Owners of sailing and motor boats want to see at a glance how far the boat heels, under way and when trimming ballast or stores. We sell a range of chromed bulkhead clocks and barometers, and buyers ask for a clinometer that hangs beside them and looks like one of the set.

It is fixed to an upright bulkhead that runs across the boat. There is no power at that place. The fitter has three pan-head screws of 3.5 or 4 mm and a spirit level, and bulkheads are seldom square to the waterline, so zero must be adjustable. No fastener may show from the front. The owner takes the instrument off without tools to clean behind it, and it must go back to the same zero. A broken front must be replaceable without harm to the bright finish. People steady themselves against it in a seaway.

| Need | Target or limit |
|---|---|
| Yearly volume | 3,000 |
| Base and drum diameter, as on the companions | 175 ± 1 mm and 153 ± 1 mm |
| Projection from the bulkhead | 45 mm at most |
| Mass | 700 g at most |
| Scale | 45 degrees each side, in single degrees, at least 1.2 mm apart where read |
| Sticking of the reading | 0.5 degree at most, either way |
| After a sudden heel of 20 degrees | within 1 degree in 1 s, with no more than one overshoot above 1 degree |
| Zero adjustment | 3 degrees or more each way |
| Hand pressing on the front | 200 N, no damage |
| Hand force at its rim to take it off | 20 to 80 N |
| Environment | -5 to +50 °C, salt air, spray on the front |
| Works cost | 45 euros at most, tooling 60,000 euros at most |

The designer's answer:

**What the reading asks for**

Without power, gravity has to do the work. A bubble in a curved tube is the simplest way. But a tube for 90 degrees of scale at 80 mm radius is about 130 mm long, and spirit that expands 5% between -5 and 50 °C changes the bubble's length by some 6 mm, over four degrees of scale. It would also look foreign beside clocks. I choose a pendulum with a needle on its own arbor. Gears would spread the degrees wider, but they add friction and backlash where I have half a degree to spend.

Degrees must stand 1.2 mm apart. With the pivot at the dial's centre and 6 mm left for the marks, the needle reaches about 63 mm inside a 139 mm window, which gives 1.1 mm. So the pivot goes 42.5 mm above the centre and the needle is 77 mm long: 77 × π/180 = 1.34 mm.

The high pivot limits the pendulum. Its housing is centred 7.5 mm below the pivot, and a bob of 30 mm radius fits. A sector of 4 mm brass weighs 15.3 g, centred 18.6 mm from the pivot: 0.0153 × 9.81 × 18.6 = 2.8 N mm at a right angle.

Sticking is friction times pivot radius over that distance. With pivots of 0.77 mm and a friction of 0.12 it is 0.12 × 0.385 / 18.6 = 0.0025 rad, or 0.15 degree with the arbor's own mass. If the oil dries and friction rises to 0.35, it is 0.45. Journals of 2 mm would then stick by more than a degree. The arbor is 316 stainless, turned and ground, in reamed brass bearings with 0.03 mm of play.

**Damping without a seal**

The pendulum swings at about 3.2 Hz and would ring for many seconds. An oil bath round the weight needs a seal on the arbor, and half a degree is worth only 2.8 × sin 0.5° = 0.024 N mm. No rubbing seal turns that easily.

So the oil stays in a small blind well in the rear bearing. The arbor's rear end is a rotor of 4.6 mm in a well of 5 mm, with 25 mm³ of 200,000 cSt silicone oil in the 0.2 mm gap. Over the 3.5 mm straight length, 2π × 194 Pa s × (2.4 mm)³ × 3.5 / 0.2 gives 0.29 N mm per rad/s, against 0.28 for critical damping. The well's end and mouth bring the ratio to an estimated 1.34 at 25 °C. Capillarity holds the oil: at the filled level the gap is 0.48 mm, which bears a head of about 9 mm, and the filled well measures about 7 mm corner to corner. The widening mouth takes up expansion.

Two acetal mouldings, cup and lid, keep dust off and carry the bearings. Both bearings are pressed in from inside up to flanges, and the lid rests on two pillars 9 mm from the pivot, so 0.3 mm of end play comes without adjustment. That saves a hand operation, which the cost limit asks for. Two ribs stop the weight at 47 degrees, so the needle never strikes anything.

**A bright case that opens from behind**

Cast brass with a 2.5 mm wall would weigh about 600 g for the case alone. Sheet of 0.8 mm brings it to about 195 g. Deep drawing needs a set of press tools that the budget can't carry beside four moulds; at 3,000 a year I spin the case over a split mandrel. Brass takes the tight bends and the same nickel and chrome as the companions. All forming and notching comes before plating.

A front rolled over the glass can't be replaced without spoiling the chrome, and soldered studs mean heat and distortion. Instead the rim is spun inward to a hem, and everything enters from behind: seal, glass, carrier, back plate. Three clips of 0.6 mm spring strip lie under the back screws with their toes on the hem, and each presses the stack forward with an estimated 80 N. The stress at the bend is 80 × 9.6 / (16 × 0.6² / 6) = 800 MPa, hence hard 301 strip. A tooth on each clip sits in a notch of the hem and keys the case to the works.

The glass's bevel squeezes a 2.5 mm silicone cord into the corner behind the lip, where the diagonal gap is 2.0 mm: a fifth. Only the front is sealed. The back plate has slots and a drain at the foot, so condensation behind the dial gets out. It then runs into the rolled rim, where the lowest outlet is a clip's notch 10 degrees to one side, and nearly 2 mm of water stays. The rim needs a drain hole at its foot, which isn't in the model yet.

The front is chemically toughened mineral glass, 150 mm across and 2 mm thick. Under 200 N in the middle, spread over a 40 mm palm, it is stressed to about 60 MPa and sags about 1 mm. The needle's head is 2.4 mm away with the arbor forward. Acrylic is over twenty times less stiff and would reach it.

The carrier is one white ASA moulding, which stands up to sunlight. It is the visible wall round the dial, the floor for dial and movement, and the skirt on the back plate. The dial is 1 mm white acrylic, engraved and cut by laser in one set-up, so that the scale is true to the pivot hole. Needle, weight and back plate are laser cut too, without tools.

**Hanging it and finding zero**

Keyholes in the back plate would hide the screws from the fitter just when he needs to turn the instrument. A separate ring goes on the wall first. It has three curved slots and a 48 mm flat at its foot for the level, and turns 4 degrees each way. The case then goes over three unevenly spaced hooks, one way only, and twists 16 degrees clockwise.

Two sprung tongues in the ring carry cone pips that drop into the plate. Seated, each tongue is still bent by 0.6 mm: 3 × 2,800 × 2.5 × 0.6 / (2 × 22²) = 13 MPa and nearly 7 N. Acetal suits this, and it slides on the plate. A hand on the glass pushes the plate back 0.2 mm onto the ring's rims.

**Putting it together**

Press the bearings into cup and lid and the weight onto the arbor. Meter the silicone oil, put a drop of clock oil in the front bush, lower the arbor in, add the lid. Screw the movement behind the carrier and glue in the dial. Push the collet, with the needle staked to it, onto the arbor at zero in a level fixture; the estimated 35 N lands on the rear shoulder's 1.04 mm², 34 MPa, and not on the rear pivot's end. Then load the case face down, slide the clips into its rim and drive the three back screws. The ring goes on last.

**Check against the brief**

- Base and drum: met, 175 and 153 mm.
- Projection: met, 40 mm.
- Mass: met, 585 g.
- Scale: met, 45 degrees each side, 1.34 mm per degree at the needle's tip. Reading at a glance isn't shown: the model has no figures yet, nor dark paint in the white dial's ticks, and both must be added before release.
- Sticking: met by calculation while oiled, 0.15 degree. Dry it is 0.45, and just over the limit if the boat also pitches by 10 degrees, because a shoulder then rubs too. The rear pivot stands in silicone, and the front bush gets a synthetic clock oil that resists drying, to be proved by ageing at 50 °C.
- Settling: met by calculation as long as the end play stays within 0.4 mm, still to be tested. Oil of 100,000 cSt would let the ratio fall to 0.33 at 50 °C, and a second overshoot of about 2 degrees would show. Oil of 200,000 cSt doubles each ratio and still needs no seal. At 25 °C there is no overshoot. With 0.3 mm of end play, 0.66 at 50 °C leaves a single overshoot of 20 × e^(-π × 0.66 / 0.75) = 1.3 degrees, and 2.6 at -5 °C is sluggish but settles in about 2 × 2.6 × ln 20 / (2π × 3.2) = 0.8 s.
- Zero adjustment: met, 4 degrees. Later trimming means taking the case off.
- 200 N on the front: to be tested, above all near the edge.
- Taking it off: to be tested; I estimate 3.1 to 5.4 N m, which is 35 to 62 N at the rim's 87.5 mm. It begins to move at 1.3 to 2.3 N m, and acetal's relaxation may halve that over the years. The tongues then still bend 1.1 mm instead of 1.4 as the pips leave, which puts the force at the rim at about 28 to 48 N.
- Screws: met, slots of 4.2 mm and room for heads 3.3 mm high.
- Hidden fasteners and replaceable front: met; three screws at the back release the glass.
- Same zero after refitting: to be tested; the preloaded pips should leave no play.
- Temperature and salt: to be tested.
- Spray: to be tested. Glass and carrier sag between the clips, and scatter may take single units from 13 to 26% squeeze.
- Cost: not costed, so neither the 45 euros nor the 60,000 euros for tooling is shown; both must be worked out from quotes for 3,000 a year before release. Spinning, laser cutting, direct drive and fixed end play serve it.

End play is the damping's weak spot: warped mouldings may raise it to about 0.6 mm. With the arbor forward the oil then sinks until it wets only 1.5 mm of the straight gap, and at 50 °C even 200,000 cSt gives a ratio of about 0.35 and a second overshoot of about 2 degrees. So I limit the play to 0.4 mm, and the moulds are corrected before release until it stays within that. This keeps 2.8 mm wetted and the ratio at about 0.55, where the second overshoot is only 20 × e^(-2π × 0.55 / 0.84) = 0.3 degree.

design.py (build123d, millimetres) builds the pieces and their assembly, and ends with product, the parts list, where each made piece names the folder of its shop programs. Its other words: bodies: what moves as one, the first standing still; joins: how the copies of a body hold; joints: a tree, each at 0 in the pose drawn; holds_by: the pair that keeps a setting, or hand, or load; flexible: thin and springy; stops: copies that meet at the end of a range; followers: pushed along until they touch; order: each copy with the way it comes from, and how far; show: about six seconds of the product at work; set: formed after fitting; limbs: a latch, tab or flap that bends as part of its piece; yearly: how many are made in a year; spec: the ratings, loads, sizes and flows of such a product; turn: leaves its place by turning.

FILE: design.py
from math import cos, pi, radians, sin, tan

from build123d import *

# Heights are measured from the wall, and a piece keeps its height in its own coordinates.
DRAFT = 1
WALL, RIB, ROOT = 2, 1.2, 0.5  # of the mouldings: wall, ribs and inside radii
ON = (Align.CENTER, Align.CENTER, Align.MIN)

# Case
SHEET = 0.8
HEIGHT, DRUM_R, FLANGE_R, WINDOW_R = 40, 76.5, 87.5, 69.5
LIP_R, LIP_SLOPE, LIP_DROP = 71, 18, 1  # the lip turns down towards the glass
STEP_R, STEP_Z, STEP_SLOPE = 78.5, 10.5, 35
FLANGE_Z = 4.8
HEM_R, HEM_Z = 81, 1  # the rim is rolled inward to a hem, which stays this far off the wall
BEND_R, RIM_R = 2.2, (FLANGE_Z - HEM_Z - SHEET) / 2  # in the middle of the sheet
NOTCH_W, NOTCH_R, NOTCH_CORNER = 4.4, 86, 1.1  # in the hem, for each clip's tooth

# The glass's bevel squeezes the front seal by a fifth into the corner behind the lip, and centres on it
SEAL_BORE, SEAL_CORD, SEAL_Z = 147, 2.5, 37.6  # 40 Shore A
GLASS_D, GLASS_T, GLASS_BEVEL, GLASS_Z = 150, 2, 1.5, 35.5

# Dial: ticks are (inner radius, outer radius, inner width, outer width) about the pivot
DIAL_Z, DIAL_T, DIAL_R, DIAL_HOLE = 28, 1, 69.2, 6
PIVOT_Y, SCALE, TICK_DEPTH = 42.5, 45, 0.3
TICKS = {1: (77.5, 82, 0.3, 0.3),  # as fine as the beam engraves
         5: (77.3, 82.2, 0.5, 0.5), 10: (77, 83, 0.7, 0.7), 0: (71.5, 83, 0.7, 1.2)}

# Needle and collet
READING = -43
NEEDLE_L, NEEDLE_W, NEEDLE_T, NEEDLE_Z, EYE_D = 77, 0.8, 0.5, 30.8, 5
HEAD_D, HEAD_EDGE, HEAD_H, DOME_D, BRIM_H = 5.5, 0.4, 1.5, 4.4, 0.7
HEAD_Z = NEEDLE_Z + NEEDLE_T
SPIGOT_D, EYE_HOLE, STAKE_D, STAKE_H = 2.6, 2.75, 3.3, 0.3
COLLET_Z = NEEDLE_Z - STAKE_H
TIP_HOLE, TIP_Z = 0.75, 32.2  # 0.02 tight in acetal: a finger pushes it on until the arbor's tip bottoms

# Back plate, and the spring clips that press it, the carrier and the glass onto the seal
PLATE_Z, PLATE_T = 5.5, 1
PLATE_TOP = PLATE_Z + PLATE_T
DRAIN_D, DRAIN_Y = 3, -71.5
CLIPS = (30, 150, 280)  # uneven, so that the plate fits one way only
CLIP_T, CLIP_W, CLIP_HEEL, CLIP_KNEE, CLIP_BEND_R, CLIP_CORNER = 0.6, 16, 62.5, 73.5, 3, 1
CLIP_SLOPE, CLIP_FREE = 18, 6  # as it sits, and how much further it is bent: about 80 N each
TOOTH_W, TOOTH_L = 4, 2  # keys the case to the plate
CLIP_LEG = (PLATE_Z - CLIP_T / 2 * (1 + cos(radians(CLIP_SLOPE))) - HEM_Z - SHEET) / sin(radians(CLIP_SLOPE))

# Mounting ring and bayonet
RING_R, RING_BORE_R, LEVEL_Y = 60, 39.5, -55
LUGS = (90, 225, 330)  # uneven, so that the case goes on one way only
LUG_ARC, ENTRY_ARC, TWIST = 10, 13, 16
POST, HOOK, HOOK_T, HOOK_LEAD, RAMP, RAMP_L = 2.5, 4, 3, 1, 1.4, 6
ENTRY_PLAY, SLOT_PLAY, RING_PLAY = 1.5, 0.25, 0.2
RING_T = PLATE_Z - RING_PLAY
TRACK_R, TRIM = 49, 4
SLOT_W = 4.2  # for pan-head wall screws of 3.5 or 4, DIN 7996
TONGUE_L, TONGUE_W, TONGUE_T, TONGUE_GAP = 25, 11, 2.5, 1
PIP_D, PIP_FLANK, PIP_EDGE, PIP_FLOAT = 3, 60, 3, 1
PIP_IN, PIP_PRELOAD = 0.8, 0.6  # how deep a seated pip stands in the plate, and how far its tongue is then still bent
DETENT = (TRACK_R, TONGUE_L / 2 - PIP_EDGE)

# Carrier
FLOOR_TOP = DIAL_Z - DIAL_T
FLOOR_Z = FLOOR_TOP - WALL
SKIRT_R = 75.3
KEY_W, KEY_L, KEY_PLAY = 2, 1.5, 0.1  # sets the dial's angle
BACK_SCREW_R, BACK_SCREW, BACK_SCREW_L = 66, 2.9, 9.5
BACK_BOSS_D, BACK_PILOT, BACK_CORE, BACK_HOLE = 6, 2.3, 3, 3.2

# Movement: the cup's middle lies below the pivot
CUP_Y, CUP_R, CUP_FLOOR, JOINT_Z, LID_Z = 35, 31, 13.5, 18.5, 22.5
OFFSET = PIVOT_Y - CUP_Y
LID_PLAY = 0.3
LID_BORE_R = CUP_R + WALL + LID_PLAY
LID_R = LID_BORE_R + WALL
PILLAR_X, PILLAR_D, PIN_D, PIN_HOLE = 9, 3.5, 1.85, 2
EARS, EAR_R, EAR_D, EAR_HOLE = (30, 150, 270), 38.5, 7, 2.6
EAR_SCREW, EAR_SCREW_L, EAR_BOSS_D, EAR_PILOT = 2.2, 9.5, 5, 1.75
BOSS_D, BOSS_TOP, BOSS_HOLE = 10, 26.5, 10.2
WEIGHT_Z, WEIGHT_TOP, WEIGHT_HOLE, SEAT_D = 16.5, 20.5, 3.5, 3.52
BOB_R, BOB_IN, BOB_HALF, ARM_W, BOB_CORNER = 30, 17, 30, 7, 1.5
SWING, STOP_FROM = 47, 22

# Pivots: both bearings are knurled and pressed in from inside, up to their flanges
BORE, PIVOT_D, PIVOT_L, SHOULDER_D, BODY_D, END_PLAY = 0.8, 0.77, 1.2, 1.4, 2, 0.3  # the play 0.4 at most, for the damping
BUSH_D, BUSH_TOP, STEM_TOP = 5, 28.2, 30
STEM_D = 1.6
BUSH_SEAT_D, BUSH_STEP, BUSH_FLANGE_D, BUSH_Z = 5.9, 27.8, 7.5, 21.5
STEM_BORE, RELIEF_D, LAND_Z = 0.9, 2.6, 27.2
BEARING_D, BEARING_FLANGE_D, BEARING_BOSS_D, BEARING_Z, BEARING_TOP = 8, 9.5, 12, 7, 15.5
BEARING_DEPTH, DRILL_POINT = 1.5, 118  # of the rear pivot's hole
GRIP, LEAD = 0.05, 0.2  # of the bearings in their seats, and chamfer on ends that are pressed in
THRUST_Z = LAND_Z - END_PLAY

# Dashpot: 25 mm3 of silicone oil, 200,000 cSt, shear between the arbor's rotor and the rear bearing's well.
# The narrow gap holds the oil in any position, and the well's tapered mouth takes up its expansion
ROTOR_D, WELL_D, WELL_Z, MOUTH_D, MOUTH_H, OIL_END = 4.6, 5, 9.5, 6, 2, 0.5


def polar(r, angle):
    return r * cos(radians(angle)), r * sin(radians(angle))


def lean(height):
    """How far a drafted wall leans over that height."""
    return height * tan(radians(DRAFT))


def cone(d):
    """Height of a drill's point."""
    return d / 2 / tan(radians(DRILL_POINT / 2))


def level(z):
    return Plane.XY.offset(z)


def corner(section, r, z):
    return section.vertices().sort_by_distance((r, z))[0]


def roots(piece, z, d):
    """The circular edges of about that diameter at that height."""
    circles = piece.edges().filter_by(GeomType.CIRCLE).filter_by_position(Axis.Z, z - 0.01, z + 0.01)
    return [edge for edge in circles if abs(2 * edge.radius - d) < 0.5]


def sector(inner, outer, start, end):
    with BuildSketch() as shape:
        with BuildLine():
            inside = CenterArc((0, 0), inner, start, end - start)
            outside = CenterArc((0, 0), outer, start, end - start)
            Line(inside @ 0, outside @ 0)
            Line(inside @ 1, outside @ 1)
        make_face()
    return shape.sketch


def tick(degree):
    return TICKS[0 if degree == 0 else next(step for step in (10, 5, 1) if degree % step == 0)]


def case_line():
    """The middle of the spun sheet, from the axis over lip, drum, step and flange, and round the rim to the hem."""
    half = SHEET / 2
    top, drum, step, flange = HEIGHT - half, DRUM_R - half, STEP_R - half, FLANGE_Z - half
    bottom, rim = top - LIP_DROP, (FLANGE_R - half - RIM_R, flange)
    with BuildLine() as line:
        FilletPolyline((0, bottom), (LIP_R - LIP_DROP / tan(radians(LIP_SLOPE)), bottom), (LIP_R, top), (drum, top), (drum, STEP_Z),
                       (step, STEP_Z - (step - drum) * tan(radians(STEP_SLOPE))), (step, flange), rim, radius=BEND_R)
        bead = JernArc(rim, (1, 0), RIM_R, -180)
        Line(bead @ 1, (HEM_R, HEM_Z + half))
    return line.wire()


def make_case():
    with BuildPart() as case:
        with BuildSketch(Plane.XZ):
            trace(case_line(), line_width=SHEET)
        revolve(axis=Axis.Z)
        Cylinder(WINDOW_R, HEIGHT, align=ON, mode=Mode.SUBTRACT)
        with BuildSketch(level(HEM_Z)):
            with Locations([Rot(0, 0, angle) for angle in CLIPS]):
                RectangleRounded(NOTCH_R, NOTCH_W, NOTCH_CORNER, align=(Align.MIN, Align.CENTER))
        extrude(amount=2 * SHEET, mode=Mode.SUBTRACT)
    return case.part


def make_clip():
    """Its screw draws the heel up, the knee bears under the carrier's skirt, and the toe on the case's hem"""
    knee = Vector(CLIP_KNEE, 0, PLATE_Z - CLIP_T / 2)
    leg = Plane(knee).rotated((0, CLIP_SLOPE, 0))
    toe = leg.from_local_coords((CLIP_LEG + TOOTH_L, 0))
    with BuildPart() as clip:
        with BuildSketch(Plane.XZ):
            with BuildLine():
                FilletPolyline((CLIP_HEEL, knee.Z), (knee.X, knee.Z), (toe.X, toe.Z), radius=CLIP_BEND_R + CLIP_T / 2)
            trace(line_width=CLIP_T)
        extrude(amount=CLIP_W / 2, both=True)
        fillet(clip.edges().filter_by(Axis.Z).group_by(Axis.X)[0], CLIP_CORNER)
        with BuildSketch(leg):
            with Locations((CLIP_LEG + TOOTH_L, 0)):
                Rectangle(2 * TOOTH_L, 2 * CLIP_W)
                Rectangle(2 * TOOTH_L, TOOTH_W, mode=Mode.SUBTRACT)
        extrude(amount=CLIP_T, both=True, mode=Mode.SUBTRACT)
        with Locations((BACK_SCREW_R, 0, PLATE_Z)):
            Hole(BACK_HOLE / 2)
    return clip.part


def make_glass():
    with BuildPart() as glass:
        Cylinder(GLASS_D / 2, GLASS_T, align=ON)
        chamfer(glass.edges().sort_by(Axis.Z)[-1], GLASS_BEVEL)
        chamfer(glass.edges().sort_by(Axis.Z)[0], LEAD)
    return glass.part


def make_o_ring(bore, cord):
    with BuildPart() as ring:
        Torus((bore + cord) / 2, cord / 2)
    return ring.part


def make_screw(d, length):
    """Pan-head thread-forming screw with a cross recess."""
    with BuildPart() as screw:
        with BuildSketch(Plane.XZ):
            Polygon((0, -length), (0.1 * d, -length), (d / 2, 0.8 * d - length), (d / 2, 0), (0.95 * d, 0), (0.95 * d, 0.45 * d),
                    (0.62 * d, 0.83 * d), (0, 0.83 * d), align=None)
        revolve(axis=Axis.Z)
        with BuildSketch(level(0.4 * d)):
            Rectangle(d, d / 5)
            Rectangle(d / 5, d)
        extrude(amount=d, mode=Mode.SUBTRACT)
    return screw.part


EAR_SPOTS = [polar(EAR_R, angle) for angle in EARS]
PILLAR_SPOTS = [(-PILLAR_X, OFFSET), (PILLAR_X, OFFSET)]
BACK_SPOTS = [polar(BACK_SCREW_R, angle) for angle in CLIPS]
SHOULDER_R = SKIRT_R - lean(FLOOR_TOP - PLATE_TOP)
PILOT_TOP = PLATE_TOP + BACK_SCREW_L


def make_carrier():
    """White wall that bears the glass, floor for dial and movement, and a skirt that stands on the back plate."""
    upper = lean(GLASS_Z - FLOOR_TOP)
    with BuildPart() as carrier:
        with BuildSketch(Plane.XZ) as section:
            Polygon((0, FLOOR_Z), (SHOULDER_R - WALL, FLOOR_Z), (SKIRT_R - WALL, PLATE_TOP), (SKIRT_R, PLATE_TOP), (SHOULDER_R, FLOOR_TOP),
                    (WINDOW_R + WALL + 2 * upper, FLOOR_TOP), (WINDOW_R + WALL + upper, GLASS_Z), (WINDOW_R + upper, GLASS_Z),
                    (WINDOW_R, FLOOR_TOP), (0, FLOOR_TOP), align=None)
            fillet(corner(section, SHOULDER_R, FLOOR_TOP), WALL)
            fillet([corner(section, SHOULDER_R - WALL, FLOOR_Z), corner(section, WINDOW_R + WALL, FLOOR_TOP)], ROOT)
        revolve(axis=Axis.Z)
        # Back screw bosses, tied to the skirt and cored from under the dial
        with BuildSketch(level(PLATE_TOP)):
            with Locations(BACK_SPOTS):
                Circle(BACK_BOSS_D / 2)
            with Locations([Location(spot, angle) for spot, angle in zip(BACK_SPOTS, CLIPS)]):
                Rectangle(SKIRT_R - WALL + ROOT - BACK_SCREW_R, RIB, align=(Align.MIN, Align.CENTER))
        extrude(amount=FLOOR_Z - PLATE_TOP, taper=-DRAFT / 2)
        with BuildSketch(level(PILOT_TOP)):
            with Locations(BACK_SPOTS):
                Circle(BACK_CORE / 2)
        extrude(amount=FLOOR_TOP - PILOT_TOP, taper=-DRAFT, mode=Mode.SUBTRACT)
        with BuildSketch(level(PLATE_TOP)):
            with Locations(BACK_SPOTS):
                Circle(BACK_PILOT / 2)
        extrude(amount=BACK_SCREW_L, taper=DRAFT / 2, mode=Mode.SUBTRACT)
        # Bosses for the movement, and the hole that locates its lid
        with BuildSketch(level(JOINT_Z + WALL)):
            with Locations((0, CUP_Y)), Locations(EAR_SPOTS):
                Circle(EAR_BOSS_D / 2)
        extrude(amount=FLOOR_Z - JOINT_Z - WALL, taper=-DRAFT)
        fillet(roots(carrier, FLOOR_Z, EAR_BOSS_D), ROOT)
        with Locations((0, CUP_Y)), Locations(EAR_SPOTS):
            Hole(EAR_PILOT / 2)
        with Locations((0, PIVOT_Y)):
            Hole(BOSS_HOLE / 2)
        with Locations((0, -WINDOW_R, FLOOR_TOP)):
            Box(KEY_W, 2 * KEY_L, DIAL_T, align=ON)
    return carrier.part


def make_dial():
    """Its hole is centred by the front bush, and the notch at its foot takes the carrier's key."""
    with BuildPart() as dial:
        with BuildSketch(level(FLOOR_TOP)):
            Circle(DIAL_R)
            with Locations((0, PIVOT_Y)):
                Circle(DIAL_HOLE / 2, mode=Mode.SUBTRACT)
            with Locations((0, -DIAL_R)):
                Rectangle(KEY_W + KEY_PLAY, 2 * KEY_L, mode=Mode.SUBTRACT)
        extrude(amount=DIAL_T)
        with BuildSketch(level(DIAL_Z)):
            for degree in range(-SCALE, SCALE + 1):
                inner, outer, narrow, wide = tick(degree)
                with Locations(Location((0, PIVOT_Y), degree)):
                    Polygon((-wide / 2, -outer), (wide / 2, -outer), (narrow / 2, -inner), (-narrow / 2, -inner), align=None)
        extrude(amount=-TICK_DEPTH, mode=Mode.SUBTRACT)
    return dial.part


def make_needle():
    with BuildPart() as needle:
        with BuildSketch(level(NEEDLE_Z)):
            Circle(EYE_D / 2)
            Rectangle(NEEDLE_W, NEEDLE_L, align=(Align.CENTER, Align.MAX))
            Circle(EYE_HOLE / 2, mode=Mode.SUBTRACT)
        extrude(amount=NEEDLE_T)
    return needle.part


DOME_R = ((DOME_D / 2) ** 2 + (HEAD_H - BRIM_H) ** 2) / (2 * (HEAD_H - BRIM_H))
UNSTAKED_Z = NEEDLE_Z - STAKE_H * (STAKE_D**2 - TIP_HOLE**2) / (SPIGOT_D**2 - TIP_HOLE**2)


def make_collet(staked=True):
    """Domed head with a brim; its spigot is hot-staked over under the needle's eye, on a pin that keeps the bore to size."""
    end = [(SPIGOT_D / 2, NEEDLE_Z), (STAKE_D / 2, NEEDLE_Z), (STAKE_D / 2, COLLET_Z)] if staked else [(SPIGOT_D / 2, UNSTAKED_Z)]
    with BuildPart() as collet:
        with BuildSketch(Plane.XZ):
            with BuildLine():
                side = Polyline((DOME_D / 2, HEAD_Z + BRIM_H), (HEAD_D / 2, HEAD_Z + HEAD_EDGE), (HEAD_D / 2, HEAD_Z), (SPIGOT_D / 2, HEAD_Z),
                                *end, (TIP_HOLE / 2, end[-1][1]), (TIP_HOLE / 2, TIP_Z), (0, TIP_Z), (0, HEAD_Z + HEAD_H))
                RadiusArc(side @ 1, side @ 0, DOME_R)
            make_face()
        revolve(axis=Axis.Z)
    return collet.part


# The arbor's two ends and the bearings' outsides as (radius, height), each from its small end
FOOT_Z = WELL_Z - PIVOT_L
ARBOR_REAR = [(0, FOOT_Z), (PIVOT_D / 2 - LEAD / 2, FOOT_Z), (PIVOT_D / 2, FOOT_Z + LEAD), (PIVOT_D / 2, WELL_Z), (SHOULDER_D / 2, WELL_Z),
              (SHOULDER_D / 2 + OIL_END, WELL_Z + OIL_END), (ROTOR_D / 2, WELL_Z + OIL_END)]
ARBOR_FRONT = [(0, TIP_Z), (PIVOT_D / 2 - LEAD / 2, TIP_Z), (PIVOT_D / 2, TIP_Z - LEAD), (PIVOT_D / 2, THRUST_Z), (SHOULDER_D / 2, THRUST_Z),
               (BODY_D / 2, THRUST_Z - LEAD), (BODY_D / 2, WEIGHT_TOP), (SEAT_D / 2 - LEAD / 2, WEIGHT_TOP), (SEAT_D / 2, WEIGHT_TOP - LEAD),
               (SEAT_D / 2, WEIGHT_Z), (ROTOR_D / 2, WEIGHT_Z)]
BUSH_OUTSIDE = [(STEM_D / 2, STEM_TOP), (STEM_D / 2, BUSH_TOP), (BUSH_D / 2 - LEAD, BUSH_TOP), (BUSH_D / 2, BUSH_TOP - LEAD),
                (BUSH_D / 2, BUSH_STEP), (BUSH_SEAT_D / 2 - LEAD / 2, BUSH_STEP), (BUSH_SEAT_D / 2, BUSH_STEP - LEAD), (BUSH_SEAT_D / 2, LID_Z),
                (BUSH_FLANGE_D / 2, LID_Z), (BUSH_FLANGE_D / 2, BUSH_Z)]
BEARING_OUTSIDE = [(BEARING_D / 2 - LEAD, BEARING_Z), (BEARING_D / 2, BEARING_Z + 2 * LEAD), (BEARING_D / 2, CUP_FLOOR),
                   (BEARING_FLANGE_D / 2, CUP_FLOOR), (BEARING_FLANGE_D / 2, BEARING_TOP)]
WELL = [(MOUTH_D / 2, BEARING_TOP), (WELL_D / 2, BEARING_TOP - MOUTH_H), (WELL_D / 2, WELL_Z)]


def make_arbor():
    """Two fine ground pivots with flat thrust shoulders, a knurled seat for the weight, and the dashpot's rotor"""
    with BuildPart() as arbor:
        with BuildSketch(Plane.XZ):
            Polygon(*ARBOR_REAR, *ARBOR_FRONT[::-1], align=None)
        revolve(axis=Axis.Z)
    return arbor.part


def make_front_bush():
    """It bears on a short land, so that the arbor can't bind when lid and cup are out of line; its stem guards the pivot."""
    with BuildPart() as bush:
        with BuildSketch(Plane.XZ):
            Polygon(*BUSH_OUTSIDE[::-1], (STEM_BORE / 2, STEM_TOP), (STEM_BORE / 2, BUSH_TOP), (BORE / 2, BUSH_TOP - cone(STEM_BORE - BORE)),
                    (BORE / 2, LAND_Z), (RELIEF_D / 2, LAND_Z), (RELIEF_D / 2, BUSH_Z), align=None)
        revolve(axis=Axis.Z)
    return bush.part


def make_rear_bearing():
    """Blind oil well with the pivot's hole in its floor, on which the arbor's shoulder bears while the needle is pushed on"""
    hole = WELL_Z - BEARING_DEPTH
    with BuildPart() as bearing:
        with BuildSketch(Plane.XZ):
            Polygon((0, BEARING_Z), *BEARING_OUTSIDE, *WELL, (BORE / 2, WELL_Z), (BORE / 2, hole), (0, hole - cone(BORE)), align=None)
        revolve(axis=Axis.Z)
    return bearing.part


def make_weight():
    """Hub, arm and a sector bob"""
    with BuildPart() as weight:
        with BuildSketch(level(WEIGHT_Z)) as outline:
            Circle(ARM_W / 2)
            Rectangle(ARM_W, (BOB_IN + BOB_R) / 2, align=(Align.CENTER, Align.MAX))
            add(sector(BOB_IN, BOB_R, -90 - BOB_HALF, -90 + BOB_HALF))
            fillet(outline.vertices().filter_by_position(Axis.Y, -BOB_R, -ARM_W), BOB_CORNER)
            Circle(WEIGHT_HOLE / 2, mode=Mode.SUBTRACT)
        extrude(amount=WEIGHT_TOP - WEIGHT_Z)
    return weight.part


def flange():
    """Outline of the flanges of cup and lid, with three ears"""
    with BuildSketch() as outline:
        Circle(LID_R)
        for angle in EARS:
            with Locations(polar(LID_R, angle)):
                SlotCenterToCenter(2 * (EAR_R - LID_R), EAR_D, rotation=angle)
        with Locations(EAR_SPOTS):
            Circle(EAR_HOLE / 2, mode=Mode.SUBTRACT)
        Circle(CUP_R + WALL / 2, mode=Mode.SUBTRACT)
    return outline.sketch

def make_cup():
    """Dust cover and rear plate, with two stop ribs. Two pillars beside the pivot pin the lid in line and bear it,
    so that no warp can close the end play"""
    under, outer = CUP_FLOOR - WALL, CUP_R + WALL
    with BuildPart() as cup:
        with BuildSketch(Plane.XZ) as section:
            Polygon((0, under), (outer, under), (outer + lean(JOINT_Z - WALL - under), JOINT_Z - WALL), (outer, JOINT_Z),
                    (outer, LID_Z - ROOT), (outer - ROOT, LID_Z), (CUP_R + lean(LID_Z - CUP_FLOOR), LID_Z), (CUP_R, CUP_FLOOR),
                    (0, CUP_FLOOR), align=None)
            fillet(corner(section, outer, under), 1.5 * WALL)
            fillet(corner(section, CUP_R, CUP_FLOOR), WALL / 2)
        revolve(axis=Axis.Z)
        with BuildSketch(level(JOINT_Z)):
            add(flange())
        extrude(amount=-WALL)
        with BuildSketch(level(under)):
            with Locations((0, OFFSET)):
                Circle(BEARING_BOSS_D / 2)
        extrude(amount=-WALL, taper=DRAFT)
        fillet(roots(cup, under, BEARING_BOSS_D), ROOT)
        fillet(roots(cup, JOINT_Z - WALL, 2 * outer), ROOT)
        with Locations((0, OFFSET)):
            Hole((BEARING_D - GRIP) / 2)
        with BuildSketch(level(CUP_FLOOR)):
            for side in (-1, 1):
                with Locations(Location((0, OFFSET), side * (SWING + BOB_HALF) - 90)), Locations((STOP_FROM, side * RIB / 2)):
                    Rectangle(outer - STOP_FROM, RIB, align=(Align.MIN, Align.CENTER))
        extrude(amount=WEIGHT_TOP - CUP_FLOOR, taper=DRAFT / 2)
        with BuildSketch(level(CUP_FLOOR)):
            with Locations(PILLAR_SPOTS):
                Circle(PILLAR_D / 2)
        extrude(amount=LID_Z - CUP_FLOOR, taper=DRAFT / 2)
        fillet(roots(cup, CUP_FLOOR, PILLAR_D), ROOT)
        with BuildSketch(level(LID_Z)):
            with Locations(PILLAR_SPOTS):
                Circle(PIN_D / 2)
        extrude(amount=WALL)
        chamfer(cup.edges().group_by(Axis.Z)[-1], LEAD)
    return cup.part

def make_lid():
    """Front plate; its skirt laps the cup's rim"""
    top = LID_Z + WALL
    with BuildPart() as lid:
        with BuildSketch(level(JOINT_Z)):
            add(flange())
        extrude(amount=WALL)
        with BuildSketch(level(JOINT_Z + WALL)):
            Circle(LID_R)
        extrude(amount=top - JOINT_Z - WALL, taper=DRAFT)
        fillet(lid.edges().sort_by(Axis.Z)[-1], WALL)
        with Locations((0, 0, JOINT_Z)):
            Cylinder(LID_BORE_R, LID_Z - JOINT_Z, align=ON, mode=Mode.SUBTRACT)
        with BuildSketch(level(top)):
            with Locations((0, OFFSET)):
                Circle(BOSS_D / 2)
        extrude(amount=BOSS_TOP - top, taper=DRAFT)
        fillet([*roots(lid, top, BOSS_D), *roots(lid, LID_Z, 2 * LID_BORE_R)], ROOT)
        with Locations((0, OFFSET)):
            Hole((BUSH_SEAT_D - GRIP) / 2)
        with Locations(PILLAR_SPOTS):
            Hole(PIN_HOLE / 2)
    return lid.part


def make_back_plate():
    """Disc with three bayonet slots that narrow from wide entries, a hole and a slot for the pips, three screw holes and a drain.
    Only the front is sealed: the case breathes and drains through this plate"""
    inner, outer = RING_R - POST - ENTRY_PLAY, RING_R + SLOT_PLAY
    with BuildPart() as plate:
        with BuildSketch(level(PLATE_Z)):
            Circle(SKIRT_R)
            for angle in LUGS:
                start, end = angle - TWIST - ENTRY_ARC / 2, angle - TWIST + ENTRY_ARC / 2
                entry = sector(inner, RING_R + HOOK + ENTRY_PLAY, start, end)
                add(entry.face().fillet_2d(ENTRY_PLAY, entry.vertices()), mode=Mode.SUBTRACT)
                add(sector(inner, outer, angle - TWIST, angle + LUG_ARC / 2), mode=Mode.SUBTRACT)
                Polygon(polar(RING_R - POST, end), polar(RING_R + ENTRY_PLAY, end), polar(outer, angle - LUG_ARC / 2), align=None, mode=Mode.SUBTRACT)
            with Locations(DETENT):
                Circle(PIP_D / 2, mode=Mode.SUBTRACT)
            opposite = -Vector(DETENT)
            SlotCenterPoint(opposite, opposite + opposite.normalized() * PIP_FLOAT, PIP_D, mode=Mode.SUBTRACT)
            with Locations(BACK_SPOTS):
                Circle(BACK_HOLE / 2, mode=Mode.SUBTRACT)
            with Locations((0, DRAIN_Y)):
                Circle(DRAIN_D / 2, mode=Mode.SUBTRACT)
        extrude(amount=PLATE_T)
    return plate.part


def ring_outline():
    with BuildSketch() as outline:
        Circle(RING_R)
        split(bisect_by=Plane.ZX.offset(LEVEL_Y))
        Circle(RING_BORE_R, mode=Mode.SUBTRACT)
    return outline.sketch


def make_hook():
    """Post and hook; its top is chamfered to find the entry, and a ramp under its front end draws the plate in"""
    with BuildPart() as hook:
        with BuildSketch(level(PLATE_TOP)):
            add(sector(RING_R - POST, RING_R + HOOK, -LUG_ARC, 0))
        extrude(amount=HOOK_T)
        chamfer(hook.edges().group_by(Axis.Z)[-1], HOOK_LEAD)
        with BuildSketch(Plane.YZ):
            Polygon((-RAMP_L, PLATE_TOP), (0, PLATE_TOP), (0, PLATE_TOP + RAMP), align=None)
        extrude(amount=2 * RING_R, mode=Mode.SUBTRACT)
        with BuildSketch(level(RING_T)):
            add(sector(RING_R - POST, RING_R, -LUG_ARC, 0))
        extrude(amount=PLATE_TOP + RAMP - RING_T)
    return hook.part


def make_mounting_ring():
    """Wall ring of channel section. The screws' heads lie in the channel, in curved slots, and zero is set by a level held to the flat
    at its foot. Two tongues press the plate against the hooks, and their pips hold it until it is twisted with about 4 N m"""
    run = 1 / tan(radians(PIP_FLANK))
    with BuildPart() as ring:
        with BuildSketch(level(RING_T)):
            add(ring_outline())
        extrude(amount=-RING_T, taper=DRAFT / 2)
        with BuildSketch(level(RING_T)):
            add(ring_outline())
            offset(amount=-POST)
            with PolarLocations(TRACK_R, 2), Locations((0, -TONGUE_L / 2)):  # a cross rib roots each tongue
                Rectangle(2 * TONGUE_W, TONGUE_T, align=(Align.CENTER, Align.MAX), mode=Mode.SUBTRACT)
        extrude(amount=WALL - RING_T, taper=DRAFT / 2, mode=Mode.SUBTRACT)
        fillet(ring.edges().group_by(Axis.Z)[1], ROOT)
        with BuildSketch():
            for angle in LUGS:
                SlotArc(Edge.make_circle(TRACK_R, start_angle=angle - TRIM, end_angle=angle + TRIM), SLOT_W)
            with PolarLocations(TRACK_R, 2), Locations((0, TONGUE_GAP / 2)):
                Rectangle(TONGUE_W + 2 * TONGUE_GAP, TONGUE_L + TONGUE_GAP)
        extrude(amount=RING_T, mode=Mode.SUBTRACT)
        with BuildSketch(level(RING_T)):
            with PolarLocations(TRACK_R, 2):
                Rectangle(TONGUE_W, TONGUE_L)
        extrude(amount=-TONGUE_T)
        with PolarLocations(0, 2), Locations((*DETENT, RING_T)):
            Cone(PIP_D / 2 + (RING_PLAY + PIP_PRELOAD) * run, PIP_D / 2 - PIP_IN * run, RING_PLAY + PIP_PRELOAD + PIP_IN, align=ON)
        with Locations([Rot(0, 0, angle + LUG_ARC / 2) for angle in LUGS]):
            add(make_hook())
    return ring.part


if __name__ == "__main__":
    pivot, cup_place = Pos(0, PIVOT_Y), Pos(0, CUP_Y)
    swung = pivot * Rot(0, 0, READING)
    clip, ear_screw, back_screw = make_clip(), make_screw(EAR_SCREW, EAR_SCREW_L), make_screw(BACK_SCREW, BACK_SCREW_L)
    assembly = Compound(children=[
        Location() * make_case(),  # Case-1
        Pos(0, 0, SEAL_Z) * make_o_ring(SEAL_BORE, SEAL_CORD),  # Front seal-1
        Pos(0, 0, GLASS_Z) * make_glass(),  # Glass-1
        Location() * make_carrier(),  # Carrier-1
        Location() * make_dial(),  # Dial-1
        cup_place * make_cup(),  # Cup-1
        cup_place * make_lid(),  # Lid-1
        pivot * make_front_bush(),  # Front bush-1
        pivot * make_rear_bearing(),  # Rear bearing-1
        swung * make_arbor(),  # Arbor-1
        swung * make_weight(),  # Weight-1
        swung * make_collet(),  # Collet-1
        swung * make_needle(),  # Needle-1
        *[cup_place * Pos(x, y, JOINT_Z - WALL) * Rot(180, 0, 0) * ear_screw for x, y in EAR_SPOTS],  # Movement screw
        Location() * make_back_plate(),  # Back plate-1
        *[Rot(0, 0, angle) * clip for angle in CLIPS],  # Clip
        *[Pos(x, y, PLATE_Z - CLIP_T) * Rot(180, 0, 0) * back_screw for x, y in BACK_SPOTS],  # Back screw
        Location() * make_mounting_ring(),  # Mounting ring-1
    ])

FRONT, BACK = [0, 0, 1], [0, 0, -1]
OPEN = TWIST + (ENTRY_ARC - LUG_ARC) / 2
TONGUES = {"right tongue": 1, "left tongue": -1}
product = {
    "name": "Marine pendulum clinometer",
    "yearly": 3000,
    "pieces": {
        "Case": {"folder": "case", "material": "brass C260", "finish": "chrome"},
        "Front seal": {"bought": f"ORING {SEAL_BORE}x{SEAL_CORD}", "material": "silicone"},
        "Glass": {"bought": f"chemically toughened mineral glass disc {GLASS_D} x {GLASS_T}, bevelled", "finish": "clear", "material": "glass", "grams": 87},
        "Carrier": {"folder": "carrier", "material": "ASA", "finish": "white plastic"},
        "Dial": {"folder": "dial", "material": "acrylic", "finish": "white plastic"},
        "Cup": {"folder": "cup", "material": "acetal (POM)", "finish": "black plastic"},
        "Lid": {"folder": "lid", "material": "acetal (POM)", "finish": "black plastic"},
        "Front bush": {"folder": "front_bush", "material": "brass C360", "finish": "brass"},
        "Rear bearing": {"folder": "rear_bearing", "material": "brass C360", "finish": "brass"},
        "Arbor": {"folder": "arbor", "material": "stainless steel 316", "finish": "stainless steel"},
        "Weight": {"folder": "weight", "material": "brass C260", "finish": "brass"},
        "Collet": {"folder": "collet", "material": "acetal (POM)", "finish": "black plastic", "set": True},
        "Needle": {"folder": "needle", "material": "aluminium 5052-H32", "finish": "black anodised aluminium"},
        "Movement screw": {"bought": f"TAPPING {EAR_SCREW}x{EAR_SCREW_L}", "material": "stainless steel 316", "finish": "stainless steel"},
        "Back plate": {"folder": "back_plate", "material": "stainless steel 316", "finish": "stainless steel"},
        "Clip": {"folder": "clip", "material": "stainless spring steel 301", "finish": "stainless steel", "flexible": True},
        "Back screw": {"bought": f"TAPPING {BACK_SCREW}x{BACK_SCREW_L}", "material": "stainless steel 316", "finish": "stainless steel"},
        "Mounting ring": {"folder": "mounting_ring", "material": "acetal (POM)", "finish": "black plastic"},
    },
    "bodies": {"case": ["Case-1"], "pendulum": ["Arbor-1", "Weight-1", "Collet-1", "Needle-1"], "ring": ["Mounting ring-1"]},
    "joins": [
        ["Dial-1", "Carrier-1", "glue"],
        ["Front bush-1", "Lid-1", "press"], ["Rear bearing-1", "Cup-1", "press"],
        ["Weight-1", "Arbor-1", "press"], ["Collet-1", "Arbor-1", "press"], ["Collet-1", "Needle-1", "stake"],
    ],
    "joints": [
        # On the bulkhead the pendulum stays plumb and the case leans round it
        {"name": "heel", "type": "hinge", "on": "case", "moves": "pendulum", "at": [0, PIVOT_Y, LID_Z], "axis": FRONT,
         "range": [-SWING - READING, SWING - READING], "holds_by": "load"},
        # At the open end of its twist the ring pulls straight off
        {"name": "bayonet", "type": "hinge", "on": "case", "moves": "ring", "at": [0, 0, PLATE_Z], "axis": FRONT,
         "range": [-OPEN, 0], "holds_by": ["Mounting ring-1", "Back plate-1"]},
    ],
    "limbs": [{"name": name, "of": "Mounting ring-1", "at": [side * TRACK_R, -side * TONGUE_L / 2, RING_T - TONGUE_T / 2], "axis": [-side, 0, 0],
               "range": [0, 4.5], "box": [[side * TRACK_R - (TONGUE_W + TONGUE_GAP) / 2, -TONGUE_L / 2 - (side < 0) * TONGUE_GAP, WALL + ROOT],
                                          [side * TRACK_R + (TONGUE_W + TONGUE_GAP) / 2, TONGUE_L / 2 + (side > 0) * TONGUE_GAP, PLATE_TOP + PIP_IN]]}
              for name, side in TONGUES.items()],
    "followers": [{"joint": name, "between": [name, "Back plate-1"], "toward": -1} for name in TONGUES],
    "stops": [*({"joint": "heel", "at": side * SWING - READING, "between": ["Weight-1", "Cup-1"]} for side in (-1, 1)),
              *({"joint": "bayonet", "at": end, "between": ["Mounting ring-1", "Back plate-1"]} for end in (-OPEN, 0))],
    "order": [
        {"group": "pendulum", "steps": [{"put": ["Arbor-1"]}, {"put": ["Weight-1"], "from": FRONT, "travel": 20}]},
        {"group": "lid", "steps": [{"put": ["Lid-1"]}, {"put": ["Front bush-1"], "from": BACK, "travel": 15}]},
        {"group": "movement", "steps": [
            {"put": ["Cup-1"]},
            {"put": ["Rear bearing-1"], "from": FRONT, "travel": 20},
            # The damping oil is metered into the well now, and the front land gets a drop of synthetic clock oil; neither is drawn
            {"put": ["@pendulum"], "from": FRONT, "travel": 20},
            {"put": ["@lid"], "from": FRONT, "travel": 20}]},
        {"group": "pointer", "steps": [{"put": ["Needle-1"]}, {"put": ["Collet-1"], "from": FRONT, "travel": 8}]},
        {"group": "works", "steps": [
            {"put": ["Carrier-1"]},
            {"put": ["@movement"], "from": BACK, "travel": 35},
            {"put": [f"Movement screw-{n + 1}" for n in range(len(EARS))], "from": BACK, "travel": 30},
            {"put": ["Dial-1"], "from": FRONT, "travel": 20},
            {"put": ["@pointer"], "from": FRONT, "travel": 15}]},
        # The case lies face down: the seal stays in its corner, and the glass's bevel centres on it
        {"put": ["Case-1"]},
        *({"put": [copy], "from": BACK, "travel": 50} for copy in ("Front seal-1", "Glass-1", "@works", "Back plate-1")),
        *({"put": [f"Clip-{n + 1}"], "path": [[*polar(-3 * TOOTH_L, angle), 0], [0, 0, -10]]} for n, angle in enumerate(CLIPS)),
        {"put": [f"Back screw-{n + 1}" for n in range(len(CLIPS))], "from": BACK, "travel": 15},
        {"put": ["Mounting ring-1"], "turn": {"at": [0, 0, 0], "axis": FRONT, "angle": -TWIST}, "from": BACK, "travel": 15},
    ],
    "show": [{"move": {"heel": reading - READING}, "seconds": seconds}
             for reading, seconds in ((0, 1.2), (40, 1.3), (-25, 1.5), (10, 1), (-3, 0.6), (0, 0.5))],
    "spec": {"size": [2 * FLANGE_R, 2 * FLANGE_R, HEIGHT],
             "loads": [{"on": "Glass-1", "newtons": 200, "way": BACK, "at": [0, 0, GLASS_Z + GLASS_T]},  # a hand that leans on it
                       {"joint": "bayonet", "newton_metres": 5}]},
}
